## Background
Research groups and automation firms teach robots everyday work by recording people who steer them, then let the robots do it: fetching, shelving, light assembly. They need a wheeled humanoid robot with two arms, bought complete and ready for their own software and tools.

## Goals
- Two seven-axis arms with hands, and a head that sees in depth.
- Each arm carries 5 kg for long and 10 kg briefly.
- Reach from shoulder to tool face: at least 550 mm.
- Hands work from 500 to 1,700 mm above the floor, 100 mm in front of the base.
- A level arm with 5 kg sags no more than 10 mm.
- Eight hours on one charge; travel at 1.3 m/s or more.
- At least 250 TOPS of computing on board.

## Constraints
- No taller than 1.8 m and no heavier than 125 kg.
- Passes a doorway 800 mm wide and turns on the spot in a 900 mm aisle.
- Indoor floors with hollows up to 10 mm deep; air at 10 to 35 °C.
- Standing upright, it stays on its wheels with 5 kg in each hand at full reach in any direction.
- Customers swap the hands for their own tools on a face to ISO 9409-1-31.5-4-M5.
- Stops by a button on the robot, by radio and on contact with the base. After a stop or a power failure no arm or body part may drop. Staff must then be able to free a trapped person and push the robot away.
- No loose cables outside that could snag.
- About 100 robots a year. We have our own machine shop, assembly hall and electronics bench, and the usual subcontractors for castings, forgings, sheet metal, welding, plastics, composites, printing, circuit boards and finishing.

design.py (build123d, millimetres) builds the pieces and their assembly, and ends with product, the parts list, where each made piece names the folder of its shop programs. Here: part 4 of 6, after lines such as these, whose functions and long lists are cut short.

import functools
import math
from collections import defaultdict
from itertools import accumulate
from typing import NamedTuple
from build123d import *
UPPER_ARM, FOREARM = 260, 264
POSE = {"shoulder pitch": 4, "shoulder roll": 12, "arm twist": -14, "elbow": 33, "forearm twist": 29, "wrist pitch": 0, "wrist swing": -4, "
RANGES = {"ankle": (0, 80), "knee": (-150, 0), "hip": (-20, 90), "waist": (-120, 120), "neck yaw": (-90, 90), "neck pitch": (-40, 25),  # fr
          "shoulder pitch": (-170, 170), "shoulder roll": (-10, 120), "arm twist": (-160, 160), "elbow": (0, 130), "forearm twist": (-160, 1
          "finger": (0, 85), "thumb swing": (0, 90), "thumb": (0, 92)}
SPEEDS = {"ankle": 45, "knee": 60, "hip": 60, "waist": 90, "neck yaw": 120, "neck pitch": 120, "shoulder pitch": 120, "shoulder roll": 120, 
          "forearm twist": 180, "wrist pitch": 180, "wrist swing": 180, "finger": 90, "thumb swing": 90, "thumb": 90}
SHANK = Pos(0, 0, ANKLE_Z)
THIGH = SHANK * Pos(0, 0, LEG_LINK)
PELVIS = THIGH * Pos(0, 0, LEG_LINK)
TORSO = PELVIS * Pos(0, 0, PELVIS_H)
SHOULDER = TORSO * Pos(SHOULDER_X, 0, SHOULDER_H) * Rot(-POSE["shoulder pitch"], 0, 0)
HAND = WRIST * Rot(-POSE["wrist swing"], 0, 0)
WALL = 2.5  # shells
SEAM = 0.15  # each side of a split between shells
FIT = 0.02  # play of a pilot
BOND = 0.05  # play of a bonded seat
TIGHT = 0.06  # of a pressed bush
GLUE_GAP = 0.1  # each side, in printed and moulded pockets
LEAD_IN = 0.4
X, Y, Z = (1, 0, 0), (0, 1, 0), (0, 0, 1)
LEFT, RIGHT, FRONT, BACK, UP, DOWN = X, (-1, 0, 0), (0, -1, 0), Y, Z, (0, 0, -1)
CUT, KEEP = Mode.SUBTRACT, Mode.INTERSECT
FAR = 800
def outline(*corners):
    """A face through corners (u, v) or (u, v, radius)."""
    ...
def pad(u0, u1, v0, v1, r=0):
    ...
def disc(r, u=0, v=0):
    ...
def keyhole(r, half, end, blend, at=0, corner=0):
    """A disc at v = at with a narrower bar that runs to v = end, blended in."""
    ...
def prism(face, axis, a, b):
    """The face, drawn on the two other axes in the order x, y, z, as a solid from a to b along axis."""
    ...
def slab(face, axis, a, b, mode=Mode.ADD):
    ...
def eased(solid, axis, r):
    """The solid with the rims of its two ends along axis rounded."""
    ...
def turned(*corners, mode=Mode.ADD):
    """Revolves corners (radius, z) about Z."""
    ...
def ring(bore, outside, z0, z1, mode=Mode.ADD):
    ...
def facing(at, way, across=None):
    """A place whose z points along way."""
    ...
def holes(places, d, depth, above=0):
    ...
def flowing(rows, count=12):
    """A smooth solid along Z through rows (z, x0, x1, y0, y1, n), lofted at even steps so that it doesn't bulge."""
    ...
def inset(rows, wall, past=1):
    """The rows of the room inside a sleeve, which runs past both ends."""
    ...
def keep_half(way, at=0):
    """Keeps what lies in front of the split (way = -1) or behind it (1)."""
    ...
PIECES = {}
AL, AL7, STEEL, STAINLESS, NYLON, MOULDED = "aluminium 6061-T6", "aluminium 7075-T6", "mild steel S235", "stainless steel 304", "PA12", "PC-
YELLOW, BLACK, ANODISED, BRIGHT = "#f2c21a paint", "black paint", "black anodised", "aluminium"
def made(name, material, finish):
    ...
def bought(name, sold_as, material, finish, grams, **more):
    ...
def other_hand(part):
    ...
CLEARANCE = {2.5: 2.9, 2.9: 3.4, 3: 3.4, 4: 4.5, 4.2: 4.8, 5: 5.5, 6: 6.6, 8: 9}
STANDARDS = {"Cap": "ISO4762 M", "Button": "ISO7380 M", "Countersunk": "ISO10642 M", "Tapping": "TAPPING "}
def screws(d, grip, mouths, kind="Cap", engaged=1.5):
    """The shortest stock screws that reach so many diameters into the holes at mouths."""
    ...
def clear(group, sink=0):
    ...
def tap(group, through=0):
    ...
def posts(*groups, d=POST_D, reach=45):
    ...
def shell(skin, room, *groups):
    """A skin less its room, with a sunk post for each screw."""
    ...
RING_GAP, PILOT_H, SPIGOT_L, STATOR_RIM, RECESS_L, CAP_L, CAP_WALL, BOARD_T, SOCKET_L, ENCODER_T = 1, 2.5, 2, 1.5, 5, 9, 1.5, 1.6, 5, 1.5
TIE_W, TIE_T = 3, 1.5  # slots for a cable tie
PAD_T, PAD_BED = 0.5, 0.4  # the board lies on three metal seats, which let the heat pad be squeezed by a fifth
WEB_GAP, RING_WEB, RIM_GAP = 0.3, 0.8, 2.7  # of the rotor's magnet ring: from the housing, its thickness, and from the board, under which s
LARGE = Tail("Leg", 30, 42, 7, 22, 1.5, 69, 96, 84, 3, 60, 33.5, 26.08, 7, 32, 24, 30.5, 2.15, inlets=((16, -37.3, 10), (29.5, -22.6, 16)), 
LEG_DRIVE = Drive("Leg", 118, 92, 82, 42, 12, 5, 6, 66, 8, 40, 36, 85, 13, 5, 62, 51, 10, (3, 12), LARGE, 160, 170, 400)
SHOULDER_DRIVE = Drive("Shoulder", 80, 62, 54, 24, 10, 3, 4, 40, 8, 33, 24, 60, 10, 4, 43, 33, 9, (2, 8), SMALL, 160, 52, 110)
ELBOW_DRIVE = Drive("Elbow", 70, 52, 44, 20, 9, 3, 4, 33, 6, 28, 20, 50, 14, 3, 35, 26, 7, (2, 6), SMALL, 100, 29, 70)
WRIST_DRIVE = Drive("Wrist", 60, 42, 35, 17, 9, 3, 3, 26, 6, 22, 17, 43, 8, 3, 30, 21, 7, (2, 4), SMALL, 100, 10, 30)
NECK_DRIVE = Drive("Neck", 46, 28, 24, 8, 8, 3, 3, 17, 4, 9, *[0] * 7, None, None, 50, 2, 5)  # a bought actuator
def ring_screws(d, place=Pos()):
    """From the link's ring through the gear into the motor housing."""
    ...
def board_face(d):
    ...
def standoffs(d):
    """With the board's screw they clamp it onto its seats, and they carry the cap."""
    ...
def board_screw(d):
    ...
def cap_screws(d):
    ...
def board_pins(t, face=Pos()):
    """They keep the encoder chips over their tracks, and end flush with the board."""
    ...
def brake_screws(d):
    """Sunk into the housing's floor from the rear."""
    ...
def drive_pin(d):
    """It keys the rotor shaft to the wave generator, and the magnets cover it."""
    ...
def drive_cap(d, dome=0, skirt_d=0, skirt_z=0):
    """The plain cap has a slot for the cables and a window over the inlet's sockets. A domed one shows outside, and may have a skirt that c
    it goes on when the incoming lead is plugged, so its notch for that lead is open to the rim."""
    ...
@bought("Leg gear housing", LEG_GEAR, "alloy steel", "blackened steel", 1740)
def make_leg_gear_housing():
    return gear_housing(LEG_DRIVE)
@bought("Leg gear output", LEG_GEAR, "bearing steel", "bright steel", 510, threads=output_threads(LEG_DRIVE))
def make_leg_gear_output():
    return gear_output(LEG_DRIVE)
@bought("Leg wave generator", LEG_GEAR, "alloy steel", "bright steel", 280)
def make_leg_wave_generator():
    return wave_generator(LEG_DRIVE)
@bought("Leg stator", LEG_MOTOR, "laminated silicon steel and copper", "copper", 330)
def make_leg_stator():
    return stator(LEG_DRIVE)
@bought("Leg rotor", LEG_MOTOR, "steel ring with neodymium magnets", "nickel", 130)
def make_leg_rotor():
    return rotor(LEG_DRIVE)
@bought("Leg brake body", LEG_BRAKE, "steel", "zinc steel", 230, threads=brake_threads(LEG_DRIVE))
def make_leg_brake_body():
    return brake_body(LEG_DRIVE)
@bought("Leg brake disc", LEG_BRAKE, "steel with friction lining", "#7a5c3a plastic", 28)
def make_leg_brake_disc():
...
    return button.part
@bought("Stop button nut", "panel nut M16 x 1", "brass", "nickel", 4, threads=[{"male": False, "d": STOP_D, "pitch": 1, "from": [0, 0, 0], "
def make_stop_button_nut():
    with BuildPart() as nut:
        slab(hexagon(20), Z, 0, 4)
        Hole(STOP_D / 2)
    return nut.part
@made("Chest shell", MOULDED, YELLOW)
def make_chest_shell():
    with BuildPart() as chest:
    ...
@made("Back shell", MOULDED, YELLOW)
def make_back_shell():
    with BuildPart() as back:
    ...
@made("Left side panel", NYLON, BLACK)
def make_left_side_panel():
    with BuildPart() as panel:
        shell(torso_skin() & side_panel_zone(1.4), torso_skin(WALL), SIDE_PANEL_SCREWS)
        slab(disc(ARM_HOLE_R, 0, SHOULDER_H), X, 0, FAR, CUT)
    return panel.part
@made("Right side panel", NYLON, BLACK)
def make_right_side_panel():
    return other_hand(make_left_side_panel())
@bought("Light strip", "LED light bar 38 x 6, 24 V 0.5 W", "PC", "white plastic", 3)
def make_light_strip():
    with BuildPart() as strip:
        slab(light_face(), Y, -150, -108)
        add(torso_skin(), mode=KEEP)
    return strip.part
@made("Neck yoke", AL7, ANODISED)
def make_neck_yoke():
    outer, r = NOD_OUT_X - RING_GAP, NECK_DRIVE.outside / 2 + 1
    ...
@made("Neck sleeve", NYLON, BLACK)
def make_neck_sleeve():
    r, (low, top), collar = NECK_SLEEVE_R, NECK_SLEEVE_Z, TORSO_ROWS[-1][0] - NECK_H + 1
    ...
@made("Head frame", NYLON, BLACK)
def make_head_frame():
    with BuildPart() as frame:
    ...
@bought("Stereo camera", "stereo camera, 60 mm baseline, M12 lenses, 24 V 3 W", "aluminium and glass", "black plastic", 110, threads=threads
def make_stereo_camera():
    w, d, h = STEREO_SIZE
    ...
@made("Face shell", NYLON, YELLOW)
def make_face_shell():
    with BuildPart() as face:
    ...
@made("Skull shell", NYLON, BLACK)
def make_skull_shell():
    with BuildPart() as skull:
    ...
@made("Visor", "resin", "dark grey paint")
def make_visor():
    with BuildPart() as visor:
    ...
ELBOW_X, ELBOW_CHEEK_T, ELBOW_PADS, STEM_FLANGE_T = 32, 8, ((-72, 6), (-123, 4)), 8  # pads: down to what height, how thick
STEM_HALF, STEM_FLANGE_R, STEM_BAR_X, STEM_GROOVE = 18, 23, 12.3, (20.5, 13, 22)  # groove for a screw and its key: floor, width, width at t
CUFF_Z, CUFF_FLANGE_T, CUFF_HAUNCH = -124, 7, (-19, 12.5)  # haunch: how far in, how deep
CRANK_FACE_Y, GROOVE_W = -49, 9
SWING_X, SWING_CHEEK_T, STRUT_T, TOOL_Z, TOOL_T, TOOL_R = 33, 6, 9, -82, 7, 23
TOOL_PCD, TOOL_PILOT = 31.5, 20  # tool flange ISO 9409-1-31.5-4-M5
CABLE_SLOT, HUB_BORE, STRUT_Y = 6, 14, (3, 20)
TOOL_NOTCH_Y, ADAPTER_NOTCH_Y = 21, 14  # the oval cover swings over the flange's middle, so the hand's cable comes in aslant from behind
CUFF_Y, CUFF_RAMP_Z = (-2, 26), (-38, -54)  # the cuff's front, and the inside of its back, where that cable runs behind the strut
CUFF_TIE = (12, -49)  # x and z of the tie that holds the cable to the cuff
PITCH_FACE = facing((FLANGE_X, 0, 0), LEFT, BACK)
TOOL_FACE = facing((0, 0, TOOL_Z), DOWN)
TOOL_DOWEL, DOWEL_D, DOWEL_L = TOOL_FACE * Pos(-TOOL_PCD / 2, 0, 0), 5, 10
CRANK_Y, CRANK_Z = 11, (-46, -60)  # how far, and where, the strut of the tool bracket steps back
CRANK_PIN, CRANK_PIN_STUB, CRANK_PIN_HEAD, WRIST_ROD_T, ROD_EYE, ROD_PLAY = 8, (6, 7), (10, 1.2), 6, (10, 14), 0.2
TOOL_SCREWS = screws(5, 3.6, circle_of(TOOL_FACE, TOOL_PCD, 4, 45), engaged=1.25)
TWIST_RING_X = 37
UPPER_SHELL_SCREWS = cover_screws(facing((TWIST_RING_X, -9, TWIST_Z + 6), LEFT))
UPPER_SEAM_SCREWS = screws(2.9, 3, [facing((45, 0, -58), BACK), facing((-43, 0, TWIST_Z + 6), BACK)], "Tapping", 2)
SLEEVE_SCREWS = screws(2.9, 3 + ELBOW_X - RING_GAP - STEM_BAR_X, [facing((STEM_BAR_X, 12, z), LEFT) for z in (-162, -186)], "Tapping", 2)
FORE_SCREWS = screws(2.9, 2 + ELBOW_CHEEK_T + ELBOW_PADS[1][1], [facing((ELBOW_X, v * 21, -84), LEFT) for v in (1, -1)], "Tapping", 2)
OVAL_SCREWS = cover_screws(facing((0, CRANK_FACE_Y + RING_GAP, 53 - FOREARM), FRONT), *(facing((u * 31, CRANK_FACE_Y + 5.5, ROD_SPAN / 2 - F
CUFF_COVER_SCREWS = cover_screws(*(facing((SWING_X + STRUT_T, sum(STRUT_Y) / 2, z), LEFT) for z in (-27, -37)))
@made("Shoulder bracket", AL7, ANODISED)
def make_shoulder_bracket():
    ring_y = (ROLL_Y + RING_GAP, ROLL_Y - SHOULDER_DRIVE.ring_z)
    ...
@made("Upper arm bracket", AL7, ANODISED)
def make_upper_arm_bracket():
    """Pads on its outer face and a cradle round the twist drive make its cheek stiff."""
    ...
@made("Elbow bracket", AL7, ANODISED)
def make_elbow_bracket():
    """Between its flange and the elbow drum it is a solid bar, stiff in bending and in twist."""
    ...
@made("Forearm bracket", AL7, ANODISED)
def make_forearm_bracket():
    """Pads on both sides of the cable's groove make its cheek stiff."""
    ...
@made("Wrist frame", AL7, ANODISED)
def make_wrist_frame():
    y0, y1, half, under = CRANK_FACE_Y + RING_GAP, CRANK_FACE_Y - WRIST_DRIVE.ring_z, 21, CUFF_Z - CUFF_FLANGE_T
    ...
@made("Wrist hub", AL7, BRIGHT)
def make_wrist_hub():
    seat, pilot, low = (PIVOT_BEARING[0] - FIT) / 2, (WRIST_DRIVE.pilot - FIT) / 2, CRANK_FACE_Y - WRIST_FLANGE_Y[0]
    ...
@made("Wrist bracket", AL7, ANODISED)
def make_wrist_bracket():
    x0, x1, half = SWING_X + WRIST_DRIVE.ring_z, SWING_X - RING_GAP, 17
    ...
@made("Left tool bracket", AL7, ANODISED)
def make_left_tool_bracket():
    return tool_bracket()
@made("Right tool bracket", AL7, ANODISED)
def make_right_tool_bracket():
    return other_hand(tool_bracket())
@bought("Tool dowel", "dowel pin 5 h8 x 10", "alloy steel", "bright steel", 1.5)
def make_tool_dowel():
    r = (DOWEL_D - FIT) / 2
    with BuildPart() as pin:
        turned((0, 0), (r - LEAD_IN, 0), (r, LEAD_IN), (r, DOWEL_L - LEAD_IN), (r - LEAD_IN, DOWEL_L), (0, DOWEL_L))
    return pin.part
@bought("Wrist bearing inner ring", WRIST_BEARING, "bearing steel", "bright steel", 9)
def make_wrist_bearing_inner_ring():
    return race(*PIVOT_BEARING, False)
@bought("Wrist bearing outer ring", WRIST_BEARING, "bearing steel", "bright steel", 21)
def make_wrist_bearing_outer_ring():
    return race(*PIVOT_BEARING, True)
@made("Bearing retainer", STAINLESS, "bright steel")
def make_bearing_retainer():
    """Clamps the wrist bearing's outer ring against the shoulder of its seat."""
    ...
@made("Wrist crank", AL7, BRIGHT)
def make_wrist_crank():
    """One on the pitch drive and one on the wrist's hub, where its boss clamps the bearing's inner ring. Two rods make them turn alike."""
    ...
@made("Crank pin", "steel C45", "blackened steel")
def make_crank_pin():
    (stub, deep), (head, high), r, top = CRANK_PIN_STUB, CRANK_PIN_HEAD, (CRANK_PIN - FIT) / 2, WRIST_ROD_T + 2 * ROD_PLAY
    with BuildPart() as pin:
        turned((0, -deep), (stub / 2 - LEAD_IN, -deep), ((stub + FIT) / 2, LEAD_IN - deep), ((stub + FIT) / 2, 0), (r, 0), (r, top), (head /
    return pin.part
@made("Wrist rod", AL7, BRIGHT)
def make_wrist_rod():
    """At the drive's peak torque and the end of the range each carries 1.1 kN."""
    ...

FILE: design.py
@bought("Rod bush", "wrapped bush 8 x 10 x 6, ptfe lined", "bronze", "bronze", 1.2)
def make_rod_bush():
    with BuildPart() as bush:
        ring(CRANK_PIN + FIT, ROD_EYE[0] + TIGHT, 0, WRIST_ROD_T)
    return bush.part


@made("Elbow drum cap", NYLON, BLACK)
def make_elbow_drum_cap():
    return drive_cap(ELBOW_DRIVE, 6, 2 * ELBOW_R, ELBOW_DRIVE.ring_z - 0.5)


@made("Wrist dome cap", NYLON, BLACK)
def make_wrist_dome_cap():
    return drive_cap(WRIST_DRIVE, 12)


@made("Swing dome cap", NYLON, BLACK)
def make_swing_dome_cap():
    return drive_cap(WRIST_DRIVE, 4)


@functools.cache
def upper_arm_shell(way):
    with BuildPart() as half:
        room = upper_arm_skin(WALL).cut(*posts(front_and_back(UPPER_SHELL_SCREWS), d=9), prism(pad(41, 70, -62.5, -53.5), Y, -9, 45), prism(pad(-70, -TWIST_RING_X - 0.2, TWIST_Z + 1.5, TWIST_Z + 10.5), Y, -9, 45))
        shell(upper_arm_skin(), room)
        clear(front_and_back(UPPER_SHELL_SCREWS), 45)
        slab(pad(-FAR, FAR, FORK_FLOOR, FAR), Y, -FORK_GAP, FORK_GAP, CUT)
        slab(pad(-37, 37, -FORK_GAP, FORK_GAP, 10), Z, FORK_FLOOR - WALL - 1, FORK_FLOOR + 1, CUT)
        keep_half(way)
        clear(UPPER_SEAM_SCREWS, 60) if way > 0 else tap(UPPER_SEAM_SCREWS)
    return half.part


def flexed(face):
    """A section of the forearm, as the room that it takes in the upper arm with the elbow fully bent."""
    return Pos(0, 0, -UPPER_ARM) * Rot(-RANGES["elbow"][1] - 1, 0, 0) * prism(face, Z, -140, 0)


def drum_room():
    return prism(disc(ELBOW_R + 0.5, 0, -UPPER_ARM), X, -FAR, FAR)


@functools.cache
def elbow_sleeve():
    with BuildPart() as sleeve:
        shell(flowing(SLEEVE_ROWS, 5), flowing(inset(SLEEVE_ROWS, WALL), 5).cut(*posts(SLEEVE_SCREWS._replace(grip=3))))
        clear(SLEEVE_SCREWS, 45)
        slab(outline((-33, -230), (42, -230), (42, -204), (33, -192, 8), (18, -145, 8), (-28, -145, 10)), Y, -80, -6, CUT)
        add(flexed(pad(-41, 60, -42, 42, 16)), mode=CUT)
    return sleeve.part


def hood(wall):
    """The boss over the elbow drive's lead."""
    return STEM_LEAD * Solid.make_cylinder(HOOD_R - wall, 70)


@functools.cache
def stem_cover():
    x0 = ELBOW_X + ELBOW_DRIVE.ring_z
    with BuildPart() as cover:
        room = flowing(inset(STEM_ROWS, 2), 5).cut(*(prism(disc(4, m.position.Y, m.position.Z), X, -FAR, STEM_BAR_X) for m in SLEEVE_SCREWS.mouths))
        shell(flowing(STEM_ROWS, 5).fuse(hood(0)), room.fuse(hood(1.2)))
        slab(pad(-STEM_HALF - 0.3, STEM_HALF + 0.3, -FAR, FAR), X, STEM_BAR_X, FAR, CUT)
        slab(pad(-FAR, FAR, -FAR, FAR), X, x0, FAR, CUT)
        add(drum_room(), mode=CUT)
        add(prism(pad(-FAR, FAR, -FAR, FAR), Z, STEM_SEAM_Z - 1.2, STEM_SEAM_Z).cut(flowing(inset(STEM_ROWS, 0.7), 5)), mode=CUT)
        tap(SLEEVE_SCREWS)
    return cover.part


@functools.cache
def forearm_tube():
    stem = Rot(RANGES["elbow"][1] + 1, 0, 0) * prism(pad(-35, 44, -25, 50, 12), Z, 0, 140)
    with BuildPart() as tube:
        slab(disc(FORE_R), Z, *FORE_Z)
        add(flowing(FORE_CHEEK_ROWS) & prism(pad(-FAR, FAR, *FORE_Z), X, ELBOW_X - 8, ELBOW_X))
        add(prism(disc(FORE_R - WALL), Z, *FORE_Z).cut(*(prism(disc(3.6, m.position.Y, m.position.Z), X, ELBOW_X - 7, ELBOW_X + 9) for m in FORE_SCREWS.mouths)), mode=CUT)
        slab(pad(-FAR, FAR, -FAR, FAR), X, ELBOW_X, FAR, CUT)
        slab(pad(-19.5, 19.5, FORE_Z[0], CUFF_Z - WRIST_DRIVE.ring_z + 0.5), X, 20, ELBOW_X, CUT)
        add(stem, mode=CUT)
        tap(FORE_SCREWS)
    return tube.part


@made("Forearm cheek", NYLON, YELLOW)
def make_forearm_cheek():
    rows = [(z - 2 * (z > 20), *rest) for z, *rest in inset(FORE_CHEEK_ROWS, 2)]
    facet = lambda wall: prism(outline((0, FORE_FACET[0][1]), *((x - wall, *rest) for x, *rest in FORE_FACET), (0, FORE_FACET[-1][1])), Y, -FAR, FAR)
    with BuildPart() as cheek:
        shell(flowing(FORE_CHEEK_ROWS) & facet(0), (flowing(rows) & facet(2)).cut(*posts(FORE_SCREWS._replace(grip=2))))
        clear(FORE_SCREWS, 45)
        slab(pad(-FAR, FAR, -FAR, FAR), X, -FAR, ELBOW_X + 2 * SEAM, CUT)
    return cheek.part


@made("Oval cover", NYLON, YELLOW)
def make_oval_cover():
    top = ROD_SPAN - FOREARM
    with BuildPart() as cover:
        shell(oval_skin(), oval_skin(1.8), OVAL_SCREWS)
        slab(outline((CRANK_FACE_Y - 4, -FAR), (CRANK_FACE_Y - 4, 5 - FOREARM, 30), (OVAL_Y[1], 36 - FOREARM), (0, 36 - FOREARM), (0, -FAR)), X, -FAR, FAR, CUT)  # the hand swings under it
        slab(pad(-24, 24, top + 20, FAR), Y, CRANK_FACE_Y + 0.5, 0, CUT)
        holes([facing((0, OVAL_Y[0], -FOREARM), FRONT)], 4, WALL)
        for u in (1, -1):  # wings beside the pitch drive
            slab(outline((OVAL_Y[1] - 1, top - 32), (8, top - 8, 4), (8, top + 2, 4), (OVAL_Y[1] - 1, top + 2)), X, u * (OVAL_R - 1.8), u * OVAL_R)
    return cover.part


@functools.cache
def wrist_cuff():
    x1, (front, back), (knee, shin) = SWING_X + SWING_CHEEK_T, CUFF_Y, CUFF_RAMP_Z
    step = STRUT_Y[1] + CRANK_Y + 0.4
    plan = lambda wall: outline((wall - 23, 23 - wall, 23 - wall), (back + 2 - wall, 23 - wall, back + 2 - wall), (back + 2 - wall, wall - 45, 6 - wall), (front + wall, wall - 45, 6 - wall), (front + wall, wall - 27, 6 + wall), (wall - 23, wall - 19, 10))
    with BuildPart() as cuff:
        solid = prism(plan(0), X, SWING_X + 0.5, x1 + 7)
        add(solid.fillet(4, solid.faces().sort_by(Axis.X)[-1].edges()))
        add(prism(plan(2), X, SWING_X, x1 + 5.2).cut(*posts(CUFF_COVER_SCREWS, d=9)), mode=CUT)
        slab(pad(front + 1, back + 2, -60, -40), X, SWING_X, SWING_X + STRUT_T + 0.3, CUT)
        clear(CUFF_COVER_SCREWS, 10)
        web = prism(outline((-19, TOOL_Z + TOOL_T + 10, 4), (TOOL_R - 1, TOOL_Z + TOOL_T + 10, 4), (x1, -44), (x1, -24), (-31, -24, 3), (-31, -46, 14)), Y, 0, FAR)  # behind the cable and the strut
        add(web & prism(outline((back, 0), (back, knee, 8), (step, shin, 8), (step, TOOL_Z), (step + 2, TOOL_Z), (step + 2, shin + 0.4, 10), (back + 2, knee + 0.4, 6), (back + 2, 0)), X, -FAR, FAR))
        for v in (1, -1):
            slab(Pos(*CUFF_TIE) * Rot(0, 0, 45) * Pos(0, v * CABLE_SLOT / 2) * pad(-TIE_W / 2, TIE_W / 2, -TIE_T / 2, TIE_T / 2), Y, back, FAR, CUT)
    return cuff.part


@made("Left upper arm front shell", NYLON, YELLOW)
def make_left_upper_arm_front_shell():
    return upper_arm_shell(-1)


@made("Right upper arm front shell", NYLON, YELLOW)
def make_right_upper_arm_front_shell():
    return other_hand(upper_arm_shell(-1))


@made("Left upper arm back shell", NYLON, YELLOW)
def make_left_upper_arm_back_shell():
    return upper_arm_shell(1)


@made("Right upper arm back shell", NYLON, YELLOW)
def make_right_upper_arm_back_shell():
    return other_hand(upper_arm_shell(1))


@made("Left elbow sleeve", NYLON, YELLOW)
def make_left_elbow_sleeve():
    return elbow_sleeve()


@made("Right elbow sleeve", NYLON, YELLOW)
def make_right_elbow_sleeve():
    return other_hand(elbow_sleeve())


@made("Left stem cover", NYLON, BLACK)
def make_left_stem_cover():
    return stem_cover()


@made("Right stem cover", NYLON, BLACK)
def make_right_stem_cover():
    return other_hand(stem_cover())


@made("Left forearm tube", NYLON, YELLOW)
def make_left_forearm_tube():
    return forearm_tube()


@made("Right forearm tube", NYLON, YELLOW)
def make_right_forearm_tube():
    return other_hand(forearm_tube())


@made("Left wrist cuff", NYLON, BLACK)
def make_left_wrist_cuff():
    return wrist_cuff()


@made("Right wrist cuff", NYLON, BLACK)
def make_right_wrist_cuff():
    return other_hand(wrist_cuff())


# ---------------------------------------------------------------- hand
# A finger's knuckle is its origin: it turns about y, points to -z and closes toward -x.
ADAPTER_L, ADAPTER_D, ADAPTER_BORE = 16, 47, 41
PALM = HAND * Pos(0, 0, TOOL_Z - ADAPTER_L)
CASE_W, CASE_HALF, CASE_L, NOSE_R, NOSE_L = 8, 6, 36, 7.5, 11
PAD_X, PAD_SIZE = -8.5, (13, 8, 3)
FINGER_W, EAR_R, PHALANX, FINGERTIP, THUMB_REACH, THUMB_L = 17, 8, 35, 36, 47, 70
THUMB_PAD_L, THUMB_BEVEL = 58, 18  # a pad on its side holds large things against the palm, and one on its bevelled end meets the index finger's flat on
THUMB_END = Pos(-4.5, 0, -THUMB_L) * Rot(0, -THUMB_BEVEL, 0) * facing((0, 0, -BOND), DOWN)
TIP_SEAM_Z, SCALLOP_R = -17, 7.5
FORK_Y, ROD_Y, ROD_T = (-4.3, 5.6), 4.3, 1
PIN_D, STUD_D, STUD_L, CRANK_R, CRANK_ANGLE = 2.5, 2, 8, 5.5, 40
KEY_W, KEY_L, OUTPUT_D, GRIP = 4, 16, 7, 0.05  # grip: of a grooved pin's shank; its ridges stand 0.1 higher and aren't drawn
ROD_ROOT = Vector(-CRANK_R * math.cos(math.radians(CRANK_ANGLE)), 0, CRANK_R * math.sin(math.radians(CRANK_ANGLE)))
ROD_TIP = Vector(-ROD_ROOT.X, 0, ROD_ROOT.Z)  # from the middle joint
MIDDLE = Pos(0, 0, -PHALANX)
KNUCKLES = {name: Pos(-2, y, z) for name, y, z in (("index", -30, -102), ("middle finger", -10, -103), ("ring finger", 10, -101), ("little finger", 30, -95))}
THUMB_ROOT = facing((-11, -24, -28), BACK, LEFT)
THUMB_KNUCKLE = Pos(0, 0, -THUMB_REACH) * Rot(0, 0, -90)
PALM_SCREWS = screws(2.9, 3.2, [facing((0, v * (ADAPTER_BORE / 2 - 0.2), 3.5), (0, v, 0)) for v in (1, -1)], "Tapping", 2)
HAND_BACK_SCREWS = screws(2.9, 3.5, [facing((HAND_BACK_X, v * 20, -62), RIGHT) for v in (1, -1)], "Tapping", 2)
HAND_BOARD, HAND_BOARD_SIZE, HAND_HOLES = facing((-3, 7, -29), LEFT), (38, 28), (31, 21)
HAND_BOARD_SCREWS = screws(2.9, BOARD_T, [HAND_BOARD * Pos(u * HAND_HOLES[0] / 2, HAND_HOLES[1] / 2, 0) for u in (1, -1)], "Tapping", 2)
FINGER_ACTUATOR = "micro servo actuator: 10 mm brushless motor, planetary and self-locking worm gear 1600 to 1, bus driver, 24 V 4 W, 0.5 N m"


def across_y(d, y0, y1, at=Vector(), mode=Mode.ADD):
    slab(disc(d / 2, at.X, at.Z), Y, y0, y1, mode)


def key_hole(play):
    half = KEY_W / 2 + play
    slab(pad(-half, half, -half, half), Y, -FINGER_W, FINGER_W, CUT)


def case_pocket(place):
    half = CASE_HALF + GLUE_GAP
    add(place * prism(pad(-half, half, -half, half), Z, -2, CASE_L), mode=CUT)


def pad_place(length):
    """Of the rubber pad on a finger or thumb of that length."""
    return facing((PAD_X - BOND, 0, PAD_SIZE[0] / 2 + 3 - length), RIGHT, UP)


def pad_seat(length, start=0):
    slab(pad(-FAR, PAD_X, -FAR, FAR), Z, start - length, PAD_SIZE[0] + 3.5 - length, CUT)


def adapter_slot():
    """The cable's way through pilot and floor, to both sides so that both hands share the adapter."""
    return Pos(0, 0, TOOL_SCREWS.grip + 0.5) * pad(-CABLE_SLOT / 2, CABLE_SLOT / 2, -ADAPTER_NOTCH_Y, ADAPTER_NOTCH_Y, CABLE_SLOT / 2)


@made("Hand adapter", AL, ANODISED)
def make_hand_adapter():
    pilot, r = (TOOL_PILOT - FIT) / 2, ADAPTER_D / 2
    with BuildPart() as adapter:
        turned((LEAD_HOLE / 2, -2.5), (pilot - LEAD_IN, -2.5), (pilot, LEAD_IN - 2.5), (pilot, 0), (r - 1, 0), (r, 1), (r, ADAPTER_L), (ADAPTER_BORE / 2 + LEAD_IN, ADAPTER_L), (ADAPTER_BORE / 2, ADAPTER_L - LEAD_IN),
               (ADAPTER_BORE / 2, TOOL_SCREWS.grip), (LEAD_HOLE / 2, TOOL_SCREWS.grip))
        extrude(adapter_slot(), ADAPTER_L, DOWN, mode=CUT)
        clear(TOOL_SCREWS.seen_from(TOOL_FACE))
        holes([TOOL_FACE.inverse() * TOOL_DOWEL * Pos(0, 0, TOOL_SCREWS.grip)], DOWEL_D + 0.1, TOOL_SCREWS.grip)
        holes(PALM_SCREWS.seen_from(facing((0, 0, ADAPTER_L), DOWN)).seats, CLEARANCE[3], 5, 1)
    return adapter.part


@functools.cache
def palm_skin():
    return flowing(PALM_ROWS, 8)


@functools.cache
def palm():
    (w, h), (x, y, z) = HAND_BOARD_SIZE, HAND_BOARD.position
    with BuildPart() as body:
        add(palm_skin())
        slab(disc(ADAPTER_BORE / 2 - 0.2), Z, -2, ADAPTER_L - 9)
        slab(pad(HAND_BACK_X, FAR, -FAR, HAND_BACK_Z), Y, -FAR, FAR, CUT)
        slab(disc(7, 0, 3), Z, z + h / 2, ADAPTER_L, CUT)  # way for the cable
        slab(pad(y - w / 2 - 1, y + w / 2 + 1, z - h / 2 - 8, z + h / 2 + 1, 1), X, x, HAND_BACK_X, CUT)
        slab(pad(-34, 34, -57, z - h / 2 - 2, 2), X, x - 2, HAND_BACK_X, CUT)
        for knuckle in KNUCKLES.values():
            case_pocket(knuckle)
            add(knuckle * prism(pad(-2.5, 2.5, CASE_L - 1, 48), X, -3, HAND_BACK_X + 2), mode=CUT)  # way for the lead
            add(knuckle * prism(pad(-10.2, 14, -FAR, EAR_R + 1.5), X, -FAR, FAR), mode=CUT)
        case_pocket(THUMB_ROOT)
        add(THUMB_ROOT * prism(pad(-2.5, 20, CASE_L - 1, 55.5), Y, -2.5, 5), mode=CUT)  # way for the lead
        add(THUMB_ROOT * prism(pad(-FAR, 13.5, -FAR, 12, 0), Y, -12, 12), mode=CUT)
        tap(PALM_SCREWS)
        tap(HAND_BOARD_SCREWS)
        clear(HAND_BACK_SCREWS, 40)
    return body.part


@functools.cache
def hand_back():
    with BuildPart() as back:
        add(palm_skin())
        slab(pad(HAND_BACK_X, FAR, -FAR, HAND_BACK_Z - 2 * SEAM), Y, -FAR, FAR, KEEP)
        slab(pad(-24, 27, -55, -15, 8), X, 0, HAND_BACK_X + 9, CUT)
        for knuckle in KNUCKLES.values():
            slab(disc(SCALLOP_R, knuckle.position.Y, PALM_ROWS[0][0] - 2), X, 0, FAR, CUT)
        tap(HAND_BACK_SCREWS)
    return back.part


@made("Left palm", NYLON, BLACK)
def make_left_palm():
    return palm()


@made("Right palm", NYLON, BLACK)
def make_right_palm():
    return other_hand(palm())


@made("Left hand back", NYLON, YELLOW)
def make_left_hand_back():
    return hand_back()


@made("Right hand back", NYLON, YELLOW)
def make_right_hand_back():
    return other_hand(hand_back())


@made("Hand board", "FR4", "green")
def make_hand_board():
    w, h = HAND_BOARD_SIZE
    with BuildPart() as board:
        slab(pad(-w / 2, w / 2, -h / 2, h / 2), Z, 0, BOARD_T)
        holes(HAND_BOARD_SCREWS.seen_from(HAND_BOARD).seats, 3.2, BOARD_T)
    return board.part


@bought("Finger actuator case", FINGER_ACTUATOR, "aluminium", ANODISED, 19)
def make_finger_actuator_case():
    with BuildPart() as case:
        slab(keyhole(NOSE_R, CASE_HALF, CASE_L, 2), Y, -CASE_W / 2, CASE_W / 2)
        slab(pad(-CASE_HALF, CASE_HALF, -CASE_HALF, CASE_HALF), Z, NOSE_L, CASE_L)
        across_y(OUTPUT_D + 0.1, -CASE_W, CASE_W, mode=CUT)
        across_y(STUD_D, CASE_W / 2, ROD_Y + ROD_T, ROD_ROOT)
    return case.part


@bought("Finger actuator output", FINGER_ACTUATOR, "bronze", "bronze", 2)
def make_finger_actuator_output():
    with BuildPart() as hub:
        across_y(OUTPUT_D, -CASE_W / 2, CASE_W / 2)
        key_hole(FIT)
    return hub.part


@bought("Finger key", "square-ended parallel key DIN6885 B 4 x 4 x 16", "steel C45", "blackened steel", 2)
def make_finger_key():
    """A square drive shaft, right through the actuator's hub and both ears."""
    with BuildPart() as key:
        Box(KEY_W, KEY_L, KEY_W)
    return key.part


@bought("Rod pin", "grooved pin ISO 8740 2 x 8", "free-cutting steel", "blackened steel", 0.2)
def make_rod_pin():
    with BuildPart() as pin:
        across_y(STUD_D, -STUD_L, 0)
    return pin.part


@bought("Finger pin", "grooved pin ISO 8740 2.5 x 16", "stainless steel 303", "blackened steel", 0.6)
def make_finger_pin():
    with BuildPart() as pin:
        across_y(PIN_D, -8, 8)
    return pin.part


def knuckle_fork(at=Vector()):
    """The gap between two ears."""
    slab(pad(-20, 20, at.Z - EAR_R - 1, at.Z + EAR_R + 1), Y, *FORK_Y, CUT)


@made("Proximal phalanx", NYLON, BLACK)
def make_proximal_phalanx():
    with BuildPart() as phalanx:
        add(eased(prism(pad(-EAR_R, EAR_R, -PHALANX - EAR_R, EAR_R, EAR_R), Y, -FINGER_W / 2, FINGER_W / 2), Y, 2.5))
        knuckle_fork()
        key_hole(GLUE_GAP)
        knuckle_fork(MIDDLE.position)
        across_y(PIN_D - GRIP, -FINGER_W, FINGER_W, MIDDLE.position, CUT)
        slab(pad(-20, EAR_R - 1.5, -PHALANX, 0), Y, ROD_Y - 0.3, FORK_Y[1], CUT)  # slot for the rod
    return phalanx.part


@made("Distal phalanx", NYLON, BLACK)
def make_distal_phalanx():
    root = -EAR_R - 1
    rows = [(-FINGERTIP, -9, -5, -2.5, 2.5, 2), (3 - FINGERTIP, -11.5, -1.5, -5.5, 5.5, 2.2), (-24, -10, 3.5, -7.5, 7.5, 2.8), (root, -7.5, 7.5, -8.3, 8.3, 3.4)]
    with BuildPart() as phalanx:
        add(flowing(rows, 9))
        add(prism(pad(-FAR, FAR, -FAR, FAR), Z, TIP_SEAM_Z - 1, TIP_SEAM_Z).cut(flowing(inset(rows, 0.6, 0), 9)), mode=CUT)
        slab(keyhole(EAR_R, 5.5, root - 2, 2), Y, -CASE_W / 2, CASE_W / 2)
        across_y(PIN_D + 0.3, -CASE_W, CASE_W, mode=CUT)
        across_y(STUD_D - GRIP, -CASE_W, CASE_W, ROD_TIP, CUT)
        pad_seat(FINGERTIP)
    return phalanx.part

@made("Finger pad", "rubber NBR", "black rubber")
def make_finger_pad():
    length, width, thick = PAD_SIZE
    with BuildPart() as tip:
        slab(pad(-length / 2, length / 2, -width / 2, width / 2, 3), Z, 0, thick)
    return tip.part


@made("Finger rod", STAINLESS, "bright steel")
def make_finger_rod():
    length, half, skew = (MIDDLE.position + ROD_TIP - ROD_ROOT).length, 1.1, 0.8  # skewed, to pass the key and the middle pin
    with BuildPart() as rod:
        slab(outline((-skew - half, 0), (half - skew, 0), (half + skew, length), (skew - half, length)), Z, 0, ROD_T)
        for v in (0, length):
            slab(disc(2.1, 0, v), Z, 0, ROD_T)
        holes([Pos(0, v, ROD_T) for v in (0, length)], STUD_D + 0.2, ROD_T)
    return rod.part


@made("Thumb base", NYLON, BLACK)
def make_thumb_base():
    with BuildPart() as base:
        add(eased(prism(pad(-EAR_R - 2, EAR_R + 2, EAR_R + 2 - THUMB_REACH, EAR_R + 2, EAR_R + 2), Y, -11, 11), Y, 4))
        slab(pad(-20, 20, -EAR_R - 0.5, 20), Y, *FORK_Y, CUT)
        key_hole(GLUE_GAP)
        case_pocket(THUMB_KNUCKLE)
        slab(pad(1, 5, -12, -EAR_R), Y, 3, 6, CUT)  # way for the lead
        for z in (-14, -19, -24, -29):  # bellows ribs
            add(prism(pad(-20, 20, -20, 20), Z, z - 1, z).cut(prism(pad(-EAR_R - 1.3, EAR_R + 1.3, -10.3, 10.3, 3.5), Z, z - 1, z)), mode=CUT)
    return base.part


@made("Thumb", NYLON, BLACK)
def make_thumb():
    with BuildPart() as thumb:
        add(eased(prism(pad(-EAR_R, EAR_R, -20, EAR_R, 7), Y, -FINGER_W / 2, FINGER_W / 2), Y, 2.5))
        add(flowing([(-THUMB_L - 3, -11, 1, -5, 5, 3), (6 - THUMB_L, -11, 4.5, -8.5, 8.5, 2.6), (-42, -11, 8, -10.5, 10.5, 2.4), (-EAR_R - 3, -9.5, 9.5, -10, 10, 3)], 9))
        knuckle_fork()
        key_hole(GLUE_GAP)
        pad_seat(THUMB_PAD_L, 2.5)
        add(THUMB_END * prism(disc(PAD_SIZE[0]), Z, -BOND, PAD_SIZE[0]), mode=CUT)
    return thumb.part


# ---------------------------------------------------------------- putting it together
PLACES, BODIES = defaultdict(list), defaultdict(list)
JOINS, JOINTS, DRIVES, COUPLES, LOOPS, STOPS, SPRINGS, WHEELS, TOOLS, CABLES = ([] for _ in range(10))
SEATS = {}

class Bench:
    """A list of assembly steps. Places and directions are given for the left side; side = -1 mirrors them."""

    def __init__(self, side=1, label=""):
        self.side, self.label, self.steps = side, label, []

    def aside(self):
        return Bench(self.side, self.label)

    def at(self, place):
        flip = lambda v: (-v.X, v.Y, v.Z)
        return place if self.side > 0 else Location(Plane(flip(place.position), x_dir=flip(place.x_axis.direction), z_dir=flip(place.z_axis.direction)))

    def way(self, frame, direction):
        v = (Location((0, 0, 0), frame.orientation) * Pos(direction)).position
        return [round(n, 14) for n in (self.side * v.X, v.Y, v.Z)]

    def hand(self, piece):
        return ("Left " if self.side > 0 else "Right ") + piece

    def copy(self, piece, place, body, even=Y):
        """even: the axis across which the piece is symmetric, so that both sides can share it."""
        turn = {X: Rot(0, 0, 180), Y: Pos(), Z: Rot(180, 0, 0)}[even if self.side < 0 else Y]
        PLACES[piece].append(self.at(place) * turn)
        BODIES[body].append(name := f"{piece}-{len(PLACES[piece])}")
        return name

    def put(self, names, frame=None, direction=None, travel=150, **more):
        self.steps.append({"put": names, **({"from": self.way(frame, direction), "travel": travel} if direction else {}), **more})

    def fit(self, piece, place, body, direction=None, travel=150, even=Y):
        """One piece, brought from a direction in its own coordinates."""
        self.put([name := self.copy(piece, place, body, even)], place, direction, travel)
        return name

    def screw(self, group, frame, body):
        PIECES.setdefault(group.name, {"bought": f"{STANDARDS[group.kind]}{group.d:g}x{group.length:g}", "finish": "blackened steel"})
        by_way = defaultdict(list)
        for seat in group.seats:
            by_way[tuple(round(n, 4) for n in self.way(frame * seat, UP))].append((self.copy(group.name, frame * seat, body), seat))
        for like in by_way.values():
            self.put([name for name, _ in like], frame * like[0][1], UP, group.length + 25)

    def pin(self, group, frame, body, piece):
        """piece: the one that they are pressed into."""
        PIECES.setdefault(group.name, {"bought": f"hardened dowel pin {group.d:g} m6 x {group.length:g}, steel, ISO 8734", "material": "alloy steel", "finish": "bright steel", "grams": round(group.d ** 2 * group.length / 162, 2)})
        names = [self.copy(group.name, frame * at * Pos(0, 0, group.proud - group.length), body) for at in group.seats]
        self.put(names, frame * group.seats[0], UP, group.length + 20)
        JOINS.extend([name, piece, "press"] for name in names)

    def bring(self, other, name, frame=None, direction=None, travel=200):
        self.steps.append({"group": self.label + name, "steps": other.steps})
        self.put(["@" + self.label + name], frame, direction, travel)

    def hinge(self, name, on, moves, frame, axis, kind=None, **more):
        """kind names the axis whose range it has."""
        limits = {"range": [v - POSE.get(kind, 0) for v in RANGES[kind]]} if kind else {}
        JOINTS.append({"name": name, "type": "hinge", "on": on, "moves": moves, "at": list(self.at(frame).position), "axis": [self.side * n for n in self.way(frame, axis)], **limits, **more})


def join(a, b, how):
    JOINS.append([a, b, how])


def close_drive(bench, d, at, body, cap, travel=20):
    unit = Bench()
    unit.fit(cap, at, body, DOWN, travel)
    unit.screw(cap_screws(d), at, body)
    bench.steps += unit.steps


def joint_drive(bench, d, axis, seat, face, fixed, turning, travel=120, domed=False, geared_to=None):
    """Builds a drive aside and slides it into its ring. seat is its place on the fixed body, face that of its output on the turning one. A domed cap follows later."""
    name, n, t = bench.label + axis, d.name, d.tail
    at, out, spinning = bench.at(seat), bench.at(face), bench.label + axis + " rotor"
    unit, motor, shaft = Bench(), Bench(), Bench()
    gear = [unit.copy(f"{n} gear housing", at, fixed), unit.copy(f"{n} gear output", out, turning), unit.copy(f"{n} wave generator", at, spinning)]
    unit.put(gear)
    spindle = shaft.fit(f"{n} rotor shaft", at, spinning)
    guide = shaft.fit(f"{t.name} tube guide", at * Pos(0, 0, d.web_z), spinning, DOWN, 20)
    shaft.pin(drive_pin(d), at, spinning, spindle)
    magnets = shaft.fit(f"{n} rotor", at, spinning, DOWN, 60)
    unit.bring(shaft, name + " rotor", at, DOWN, 30)
    housing = motor.fit(f"{n} motor housing", at, fixed)
    rings = [motor.copy(f"{t.name} bearing {which} ring", at * Pos(0, 0, d.lip_z + 1), body) for which, body in (("outer", fixed), ("inner", spinning))]
    motor.put(rings, at, UP, 60)
    motor.put([motor.copy(f"{n} brake body", at, fixed), motor.copy(f"{n} brake disc", at, spinning)], at, UP, 60)
    motor.screw(brake_screws(d), at, fixed)
    windings = motor.fit(f"{n} stator", at, fixed, UP, 40)
    unit.bring(motor, name + " motor", at, DOWN, 70)
    fast_ring = unit.fit(f"{t.name} motor encoder ring", at * Pos(0, 0, d.lip_z - WEB_GAP), spinning, DOWN, 20)
    tube = unit.fit(f"{n} cable tube", out, turning, UP, 110)
    slow_ring = unit.fit(f"{t.name} output encoder ring", out * Pos(0, 0, d.track_z), turning, DOWN, 20)
    unit.pin(board_pins(t, board_face(d)), at, fixed, housing)
    unit.fit(f"{t.name} heat pad", at * board_face(d) * Pos(0, 0, -PAD_T), fixed, UP, 20)
    unit.fit(f"{t.name} driver board", at * board_face(d), fixed, UP, 20)
    unit.put([unit.copy(f"{t.name} standoff", at * place, fixed) for place in standoffs(d).seats], at, DOWN, 20)
    unit.screw(board_screw(d), at, fixed)
    if not domed:
        close_drive(unit, d, at, fixed, f"{n} drive cap")
    for a, b, how in ((spindle, gear[2], "glue"), (magnets, spindle, "glue"), (rings[0], housing, "press"), (rings[1], spindle, "press"), (guide, spindle, "press"),
                      (windings, housing, "glue"), (fast_ring, spindle, "glue"), (tube, gear[1], "glue"), (slow_ring, tube, "glue")):
        join(a, b, how)
    bench.bring(unit, axis + " drive", seat, DOWN, travel)
    bench.screw(ring_screws(d), seat, fixed)
    Bench().hinge(spinning, fixed, spinning, at, UP)
    COUPLES.append({"follows": spinning, "drive": geared_to or name, "ratio": -d.ratio, "between": [gear[2], gear[1]], "unit": True})
    DRIVES.append({"joint": name, "by": [windings, magnets], "rated": d.rated, "peak": d.peak, "speed": SPEEDS[axis], "brake": True})
    SEATS[name] = at
    wire_motor(fixed, at, d)


def neck_drive(bench, axis, seat, face, fixed, turning):
    parts = [bench.copy("Neck actuator case", seat, fixed), bench.copy("Neck actuator output", face, turning)]
    bench.put(parts, seat, DOWN, 60)
    bench.screw(ring_screws(NECK_DRIVE), seat, fixed)
    DRIVES.append({"joint": axis, "by": parts, "rated": NECK_DRIVE.rated, "peak": NECK_DRIVE.peak, "speed": SPEEDS[axis], "brake": False})


def line_bore(bench, d, length, mouth, body, piece):
    """Pushes a rubber liner into a bore that a cable passes."""
    name = f"Cable liner {d:g}x{length:g}"
    PIECES.setdefault(name, {"bought": f"rubber cable liner for a {d:g} mm hole, {length:g} long", "material": "rubber EPDM", "finish": "black rubber", "grams": round(d * length / 300, 2)})
    join(bench.fit(name, mouth, body, UP, length + 2), piece, "press")


def fit_unit(bench, name, direction, travel):
    bench.fit(name, Pos(*UNITS[name][0], FLOOR_TOP), "base", direction, travel)
    bench.screw(unit_screws(name), Pos(), "base")


def fit_power_board(bench, which, place, body):
    group = board_mounts(place)
    bench.put([bench.copy("Board spacer", mouth, body) for mouth in group.mouths], place, UP, 20)
    bench.fit(which + " power board", place * Pos(0, 0, SPACER_H), body, UP, 40)
    bench.screw(group, Pos(), body)


def build_wheel(chassis, side, label):
    """A web with its sprung arm and hub motor."""
    web, arm, here = Bench(side, label), Bench(side, label), Pos()
    swing, wheel, shift = label + "wheel arm", label + "wheel", Pos((side - 1) * (WEB_X + WEB_T / 2), 0, 0)
    pivot, stop = (facing((WEB_X + WEB_T, y, z), LEFT) for y, z in (ARM_PIVOT, ARM_STOP))
    web.put([plate := Bench().copy("Chassis web", shift, "base")])
    join(web.fit("Arm pivot", pivot, "base", DOWN, 45), plate, "glue")
    lever = arm.fit(arm.hand("wheel arm"), here, swing)
    join(arm.fit("Arm bush", pivot * Pos(0, 0, ARM_PLAY), swing, UP, 30), lever, "press")
    motor = [arm.copy("Hub motor stator", WHEEL_FACE, swing), arm.copy("Hub motor wheel", WHEEL_FACE, wheel)]
    arm.put(motor, here, LEFT, 30)
    arm.screw(HUB_SCREWS, here, swing)
    web.bring(arm, "wheel arm", here, LEFT, 40)
    web.fit("Pivot washer", pivot * Pos(0, 0, PIVOT_L), "base", UP, 20)
    web.screw(PIVOT_SCREW, pivot, "base")
    pin = web.fit("Shoulder screw", stop, "base", UP, 45)
    spring = web.fit("Wheel spring", Pos(SPRING_X, SPRING_Y, SPRING_Z - SPRING_SEAT), "base", UP, 70)
    chassis.bring(web, label + "wheel", here, UP, 220)
    chassis.screw(WEB_BOTTOM.only(0, 1, 2, 3), shift, "base")
    swing_range = math.degrees(ARM_TRAVEL / math.dist(ARM_PIVOT, ARM_STOP))
    web.hinge(swing, "base", swing, pivot, UP, range=[-swing_range, swing_range])  # the wheel follows bumps and dips of 12 mm
    STOPS.extend({"joint": swing, "at": way * swing_range, "between": [lever, pin]} for way in (1, -1))
    SPRINGS.append({"copy": spring, "from": [swing, [side * SPRING_X, SPRING_Y, SPRING_Z - SPRING_SEAT]], "to": ["base", [side * SPRING_X, SPRING_Y, DECK_UNDER + SPRING_SEAT]]})
    web.hinge(wheel, swing, wheel, WHEEL_FACE, DOWN)
    DRIVES.append({"joint": wheel, "by": motor, "rated": 8, "peak": 25, "speed": 1020, "brake": True})
    WHEELS.append([wheel, motor[1]])


def build_chassis(line):
    here, deck = Pos(), Bench()
    floor = line.fit("Floor plate", here, "base")
    for turn in HALF_TURNS:
        line_bore(line, LEAD_HOLE, FLOOR_T, turn * EDGE_WAY, "base", floor)
    for name in UNITS:
        if name != "Battery":
            fit_unit(line, name, UP, 150)
    fit_power_board(line, "Base", BASE_BOARD, "base")
    build_wheel(line, 1, "left ")
    build_wheel(line, -1, "right ")
    for u, v, corner in ((1, -1, "front left"), (-1, -1, "front right"), (1, 1, "rear left"), (-1, 1, "rear right")):
        place, swivel, wheels = Pos(u * CASTER_AT[0], v * CASTER_AT[1], 0), corner + " caster", corner + " caster wheels"
        axle = place * facing((0, CASTER_TRAIL, CASTER_R), LEFT)
        parts = [line.copy("Caster stem", place, "base"), line.copy("Caster body", place, swivel), line.copy("Caster wheels", axle, wheels)]
        line.put(parts, here, DOWN, 40)
        line.hinge(swivel, "base", swivel, place * Pos(0, 0, 60), UP)
        line.hinge(wheels, swivel, wheels, axle, UP)
        WHEELS.append([wheels, parts[2]])
    plate = deck.fit("Deck plate", here, "base")
    line_bore(deck, TRUNK_HOLE, DECK_T, facing((*FOOT_WAY, DECK_UNDER), DOWN), "base", plate)
    for turn in HALF_TURNS:
        line_bore(deck, LEAD_HOLE, 6, turn * facing((*LIDAR_AT, DECK_UNDER), DOWN), "base", plate)
        deck.fit("Lidar", turn * LIDAR, "base", UP, 30)
        deck.screw(LIDAR_SCREWS, turn, "base")
    line.bring(deck, "deck", here, UP, 60)
    line.screw(WEB_TOP, here, "base")
    fit_unit(line, "Battery", BACK, 300)  # to change it, the ankle caps come off, the cover is lifted up the shank, and the rear skirt and camera are unscrewed
    for turn, end in zip(HALF_TURNS, ("front", "rear")):
        eye = Bench()
        eye.fit("Chassis camera", turn, "base")
        eye.fit("Camera mount", turn, "base", UP, 20)
        eye.screw(CAMERA_SCREWS, turn, "base")
        line.bring(eye, end + " camera", turn, FRONT, 90)
        line.screw(MOUNT_SCREWS, turn, "base")
    for turn, end in zip(HALF_TURNS, ("Front", "Rear")):
        half = Bench()
        sheet = half.fit(end + " skirt", turn, "base")
        line_bore(half, EDGE_HOLE, 4, turn * facing((EDGE_LEAD[0], 4 - BASE_Y, EDGE_LEAD[1]), BACK), "base", sheet)
        if end == "Rear":
            half.fit("Main switch", turn * SWITCHES["Main switch"], "base", DOWN, 30)
            half.fit("Panel nut", turn * SWITCHES["Main switch"], "base", UP, 30)
            for piece in ("Wheel release button", "Leg release switch", "Charge socket"):
                fitted = half.fit(piece, place := turn * SWITCHES[piece], "base", UP, 60)
                half.fit("Panel nut", place * Pos(0, 0, -SKIRT_T - 4), "base", DOWN, 60)
            join(half.fit("Socket cap", place, "base", UP, 20), fitted, "press")
        join(half.fit("Safety edge", turn, "base", FRONT, 360), sheet, "glue")
        line.bring(half, end.lower() + " skirt", turn, FRONT, 360)
        line.screw(SKIRT_SCREWS, turn, "base")
    line.fit("Base cover", here, "base", UP, 110)
    line.fit("Top panel", here, "base", UP, 50)
    line.screw(PANEL_SCREWS, here, "base")


def stub_axle(bench, frame, body):
    axle = bench.fit("Stub axle", frame * IDLER_AXLE, body, UP, 30)
    bench.screw(axle_screws(IDLER_AXLE, 4), frame, body)
    return axle


def idler_bearing(bench, plate, frame, u, fixed, turning):
    place = frame * facing((u * (SIDE_X + SIDE_T - LARGE.bearing_w), 0, 0), (u, 0, 0))
    rings = [bench.copy("Leg bearing outer ring", place, fixed), bench.copy("Leg bearing inner ring", place, turning)]
    bench.put(rings, place, UP, 30)
    join(rings[0], plate, "glue")
    return rings[1]


def build_leg(line):
    ankle, thigh, pelvis = Bench(), Bench(), Bench()
    ankle_ring = ankle.fit("Ankle ring", SHANK, "base")
    joint_drive(ankle, LEG_DRIVE, "ankle", SHANK * ANKLE_OUT, SHANK * ANKLE_OUT, "base", "shank")
    ankle.fit("Ankle cover", SHANK, "base", RIGHT, 130)
    foot = Bench()
    line_bore(foot, TRUNK_HOLE, 12, SHANK * Pos(*FOOT_WAY, FOOT_TOP), "base", foot.fit("Ankle foot", SHANK, "base"))
    ankle.bring(foot, "foot", SHANK, DOWN, 30)
    ankle.pin(ANKLE_RING_DOWELS, SHANK, "base", ankle_ring)
    ankle.screw(ANKLE_RING_SCREWS, SHANK, "base")
    ankle.screw(ANKLE_COVER_SCREWS, SHANK, "base")

    thigh.fit("Thigh drive side", THIGH, "thigh")
    joint_drive(thigh, LEG_DRIVE, "knee", THIGH * LEG_OUT, THIGH * LEG_OUT, "thigh", "shank")
    yoke = thigh.fit("Thigh yoke", THIGH, "thigh", RIGHT)
    thigh.pin(THIGH_DRIVE_DOWELS, THIGH, "thigh", yoke)
    thigh.screw(THIGH_DRIVE_SCREWS, THIGH, "thigh")
    thigh.put([thigh.copy("Thigh tie", THIGH * facing((IDLER_X, y, z), LEFT), "thigh") for y, z in TIE_AT], THIGH, RIGHT, 60)
    thigh.screw(TIE_DRIVE_SCREWS, THIGH, "thigh")
    side = Bench()
    side.fit("Thigh idler side", THIGH, "thigh")
    knee_axle = stub_axle(side, THIGH, "thigh")
    thigh.bring(side, "thigh idler side", THIGH, RIGHT, 60)
    thigh.pin(THIGH_IDLER_DOWELS, THIGH, "thigh", yoke)
    thigh.screw(THIGH_IDLER_SCREWS, THIGH, "thigh")
    thigh.screw(TIE_IDLER_SCREWS, THIGH, "thigh")

    pelvis.fit("Pelvis ring", PELVIS, "pelvis")
    joint_drive(pelvis, LEG_DRIVE, "hip", PELVIS * LEG_OUT, PELVIS * LEG_OUT, "pelvis", "thigh")
    side = Bench()
    side.fit("Pelvis idler side", PELVIS, "pelvis")
    hip_axle = stub_axle(side, PELVIS, "pelvis")
    waist, drive = Bench(), Bench()
    waist.fit("Waist plate", TORSO, "torso")
    waist.put([waist.copy("Waist bearing outer ring", TORSO * WAIST_OUT, "torso"), waist.copy("Waist bearing inner ring", TORSO * WAIST_INNER, "pelvis")], TORSO, DOWN, 30)
    waist.screw(WAIST_PLATE_SCREWS, TORSO, "torso")
    block = waist.fit("Pelvis block", PELVIS, "pelvis", DOWN, 40)
    waist.screw(WAIST_INNER_SCREWS, TORSO, "pelvis")
    drive.fit("Torque arm", TORSO, "torso")
    joint_drive(drive, SHOULDER_DRIVE, "waist", TORSO * WAIST_DRIVE, TORSO * WAIST_DRIVE, "torso", "pelvis")
    waist.bring(drive, "waist drive on its arm", TORSO, UP, 30)
    waist.screw(WAIST_SCREWS, PELVIS, "pelvis")
    waist.screw(TORQUE_ARM_SCREWS, TORSO, "torso")  # last, where the eyes have come to lie
    pelvis.bring(waist, "waist", PELVIS, UP, 80)
    pelvis.pin(PELVIS_DRIVE_DOWELS, PELVIS, "pelvis", block)
    pelvis.screw(PELVIS_DRIVE_SCREWS, PELVIS, "pelvis")
    pelvis.bring(side, "pelvis idler side", PELVIS, RIGHT, 60)
    pelvis.pin(PELVIS_IDLER_DOWELS, PELVIS, "pelvis", block)
    pelvis.screw(PELVIS_IDLER_SCREWS, PELVIS, "pelvis")

    line_bore(ankle, TRUNK_HOLE, 12, SHANK * LEG_OUT * HUB_WAY, "shank", ankle.fit("Leg hub", SHANK * LEG_OUT, "shank", UP, 90))
    drive_side = ankle.fit("Shank drive side", SHANK, "shank", LEFT, 70)
    ankle.screw(LEG_SCREWS, SHANK, "shank")
    bridge = ankle.fit("Shank bridge", SHANK, "shank", RIGHT)
    ankle.pin(BRIDGE_DOWELS, SHANK, "shank", bridge)
    ankle.screw(BRIDGE_SCREWS, SHANK, "shank")
    ankle.fit("Leg hub", THIGH * ANKLE_OUT, "shank", DOWN, 40)
    ankle.bring(thigh, "thigh", THIGH, RIGHT, 200)
    ankle.screw(LEG_SCREWS, THIGH, "shank")
    side = Bench()
    plate = side.fit("Shank idler side", SHANK, "shank")
    join(idler_bearing(side, plate, THIGH, -1, "shank", "thigh"), knee_axle, "glue")
    inner_rings = [idler_bearing(ankle, drive_side, SHANK, 1, "shank", "base"), idler_bearing(side, plate, SHANK, -1, "shank", "base")]
    ankle.bring(side, "shank idler side", SHANK, RIGHT, 70)
    ankle.pin(BRIDGE_DOWELS, SHANK * HALF_TURNS[1], "shank", bridge)
    ankle.screw(BRIDGE_SCREWS, SHANK * HALF_TURNS[1], "shank")
    for turn, inner in zip(HALF_TURNS, inner_rings):
        axle = ankle.fit("Stub axle", SHANK * turn * CHEEK_AXLE, "base", DOWN, 40)
        cheek = ankle.fit("Ankle cheek", SHANK * turn, "base", LEFT, 70)
        ankle.pin(OUTER_CHEEK_DOWELS, SHANK * turn, "base", cheek)
        ankle.screw(OUTER_CHEEK_SCREWS, SHANK * turn, "base")
        ankle.screw(axle_screws(CHEEK_AXLE, IDLER_T), SHANK * turn, "base")
        for piece in (inner, cheek):
            join(piece, axle, "glue")
        cap = SHANK * turn * facing((OUTER_CHEEK_X[1], 0, 0), LEFT)
        ankle.fit("Ankle cap", cap, "base", UP, 30)
        ankle.screw(ANKLE_CAP_SCREWS, SHANK * turn, "base")
    line.bring(ankle, "leg", SHANK, UP, 80)
    line.screw(FOOT_SCREWS, Pos(), "base")

    line.fit("Hip drive cheek", THIGH, "thigh", LEFT, 60)
    line.pin(HIP_CHEEK_DOWELS, THIGH, "thigh", yoke)
    line.screw(HIP_CHEEK_SCREWS, THIGH, "thigh")
    line.fit("Leg hub", PELVIS * ANKLE_OUT, "thigh", DOWN, 40)
    line.bring(pelvis, "pelvis", PELVIS, RIGHT, 220)
    line.screw(LEG_SCREWS, PELVIS, "thigh")
    side = Bench()
    join(idler_bearing(side, side.fit("Hip idler cheek", THIGH, "thigh"), PELVIS, -1, "thigh", "pelvis"), hip_axle, "glue")
    line.bring(side, "hip idler cheek", THIGH, RIGHT, 60)
    line.pin(HIP_CHEEK_DOWELS, THIGH * HALF_TURNS[1], "thigh", yoke)
    line.screw(HIP_CHEEK_SCREWS, THIGH * HALF_TURNS[1], "thigh")
    for name, on, moves, frame, axis in (("ankle", "base", "shank", SHANK, X), ("knee", "shank", "thigh", THIGH, X), ("hip", "thigh", "pelvis", PELVIS, X), ("waist", "pelvis", "torso", TORSO, Z)):
        line.hinge(name, on, moves, frame, axis, name)

    line.fit("Pelvis front shell", PELVIS, "pelvis", FRONT, 200)
    line.fit("Pelvis back shell", PELVIS, "pelvis", BACK, 200)
    line.screw(front_and_back(PELVIS_SHELL_SCREWS), PELVIS, "pelvis")
    for link, frame in (("thigh", THIGH), ("shank", SHANK)):
        for group, length in PILLARS[link]:
            line.put([line.copy({8: "Short", 15: "Middle", 18: "Long"}[length] + " pillar", frame * seat, link) for seat in group.seats], group.seats[0], UP, 20)
        halves = [line.fit(link.title() + " shell", frame * turn, link, FRONT, 200) for turn in HALF_TURNS]
        line.screw(shell_screws(link), frame, link)
        for u in (1, -1):
            cap = line.fit("Joint cap", frame * UPPER_END * facing((u * CHEEK_OUT, 0, 0), (u, 0, 0)), link, UP, 30)
            for half in halves:
                join(cap, half, "snap")


def torso_wall(line, end):
    wall, frame = Bench(), TORSO * HALF_TURNS[end == "back"]
    line_bore(wall, LEAD_HOLE, FRAME_T, frame * FAN_WAY, "torso", plate := wall.fit("Torso plate", frame, "torso"))
    wall.fit("Computer", frame * COMPUTER, "torso", UP, 30)
    wall.screw(COMPUTER_SCREWS, frame, "torso")
    wall.put([wall.copy("Fan", frame * FAN * (Pos(0, 0, FAN_T) * Rot(180, 0, 0) if end == "back" else Pos()), "torso")], frame, FRONT, 60)  # both blow forward
    wall.screw(FAN_SCREWS, frame, "torso")
    if end == "back":
        fit_power_board(wall, "Chest", TORSO * CHEST_BOARD, "torso")
    line.bring(wall, end + " wall", frame, FRONT, 120)
    return plate


def pin_shoulder(line, pair, frame, *plates):
    pins = [line.copy("Spring pin", frame * seat * Pos(0, 0, pair.proud), "torso") for seat in pair.seats]
    line.put(pins, frame, FRONT, pair.length + 20)
    JOINS.extend([pin, plate, "press"] for pin in pins for plate in plates)


def build_torso(line):
    wall, plates = torso_wall(line, "front"), []
    line.screw(FRAME_SCREWS["waist"], TORSO, "torso")
    for side, label in ((1, "left "), (-1, "right ")):
        shoulder = Bench(side, label)
        plates.append(shoulder.fit("Shoulder plate", TORSO, "torso"))
        joint_drive(shoulder, SHOULDER_DRIVE, "shoulder pitch", TORSO * PITCH_OUT, SHOULDER * PITCH_FACE, "torso", label + "shoulder")
        line.bring(shoulder, label + "shoulder", TORSO, (side, 0, 0), 120)
        pin_shoulder(line, SHOULDER_PINS[label], TORSO, wall, plates[-1])
        line.screw(FRAME_SCREWS[label], TORSO, "torso")
    neck, chest, back = Bench(), Bench(), Bench()
    neck.fit("Neck plate", TORSO, "torso")
    neck_drive(neck, "neck yaw", TORSO * YAW_OUT, TORSO * YAW_OUT, "torso", "neck")
    line.bring(neck, "neck plate", TORSO, UP, 60)
    line.screw(FRAME_SCREWS["neck"], TORSO, "torso")
    join(chest.fit("Chest shell", TORSO, "torso"), chest.fit("Light strip", TORSO, "torso", FRONT, 30), "glue")
    line.bring(chest, "chest", TORSO, FRONT, 200)
    line.screw(CHEST_SCREWS, TORSO, "torso")
    wall = torso_wall(line, "back")
    for pair, plate in zip(SHOULDER_PINS.values(), plates[::-1]):
        pin_shoulder(line, pair, TORSO * HALF_TURNS[1], wall, plate)
    for group in FRAME_SCREWS.values():
        line.screw(group, TORSO * HALF_TURNS[1], "torso")
    back.fit("Back shell", TORSO, "torso")
    for piece, place in (("Stop button", STOP_BUTTON), *(("Arm release button", place) for place in ARM_BUTTONS)):
        back.fit(piece, TORSO * place, "torso", UP, 40)
        back.fit("Stop button nut", TORSO * place * Pos(0, 0, -WALL - 4), "torso", DOWN, 120)
    line.bring(back, "back", TORSO, BACK, 200)
    line.screw(BACK_SCREWS, TORSO, "torso")
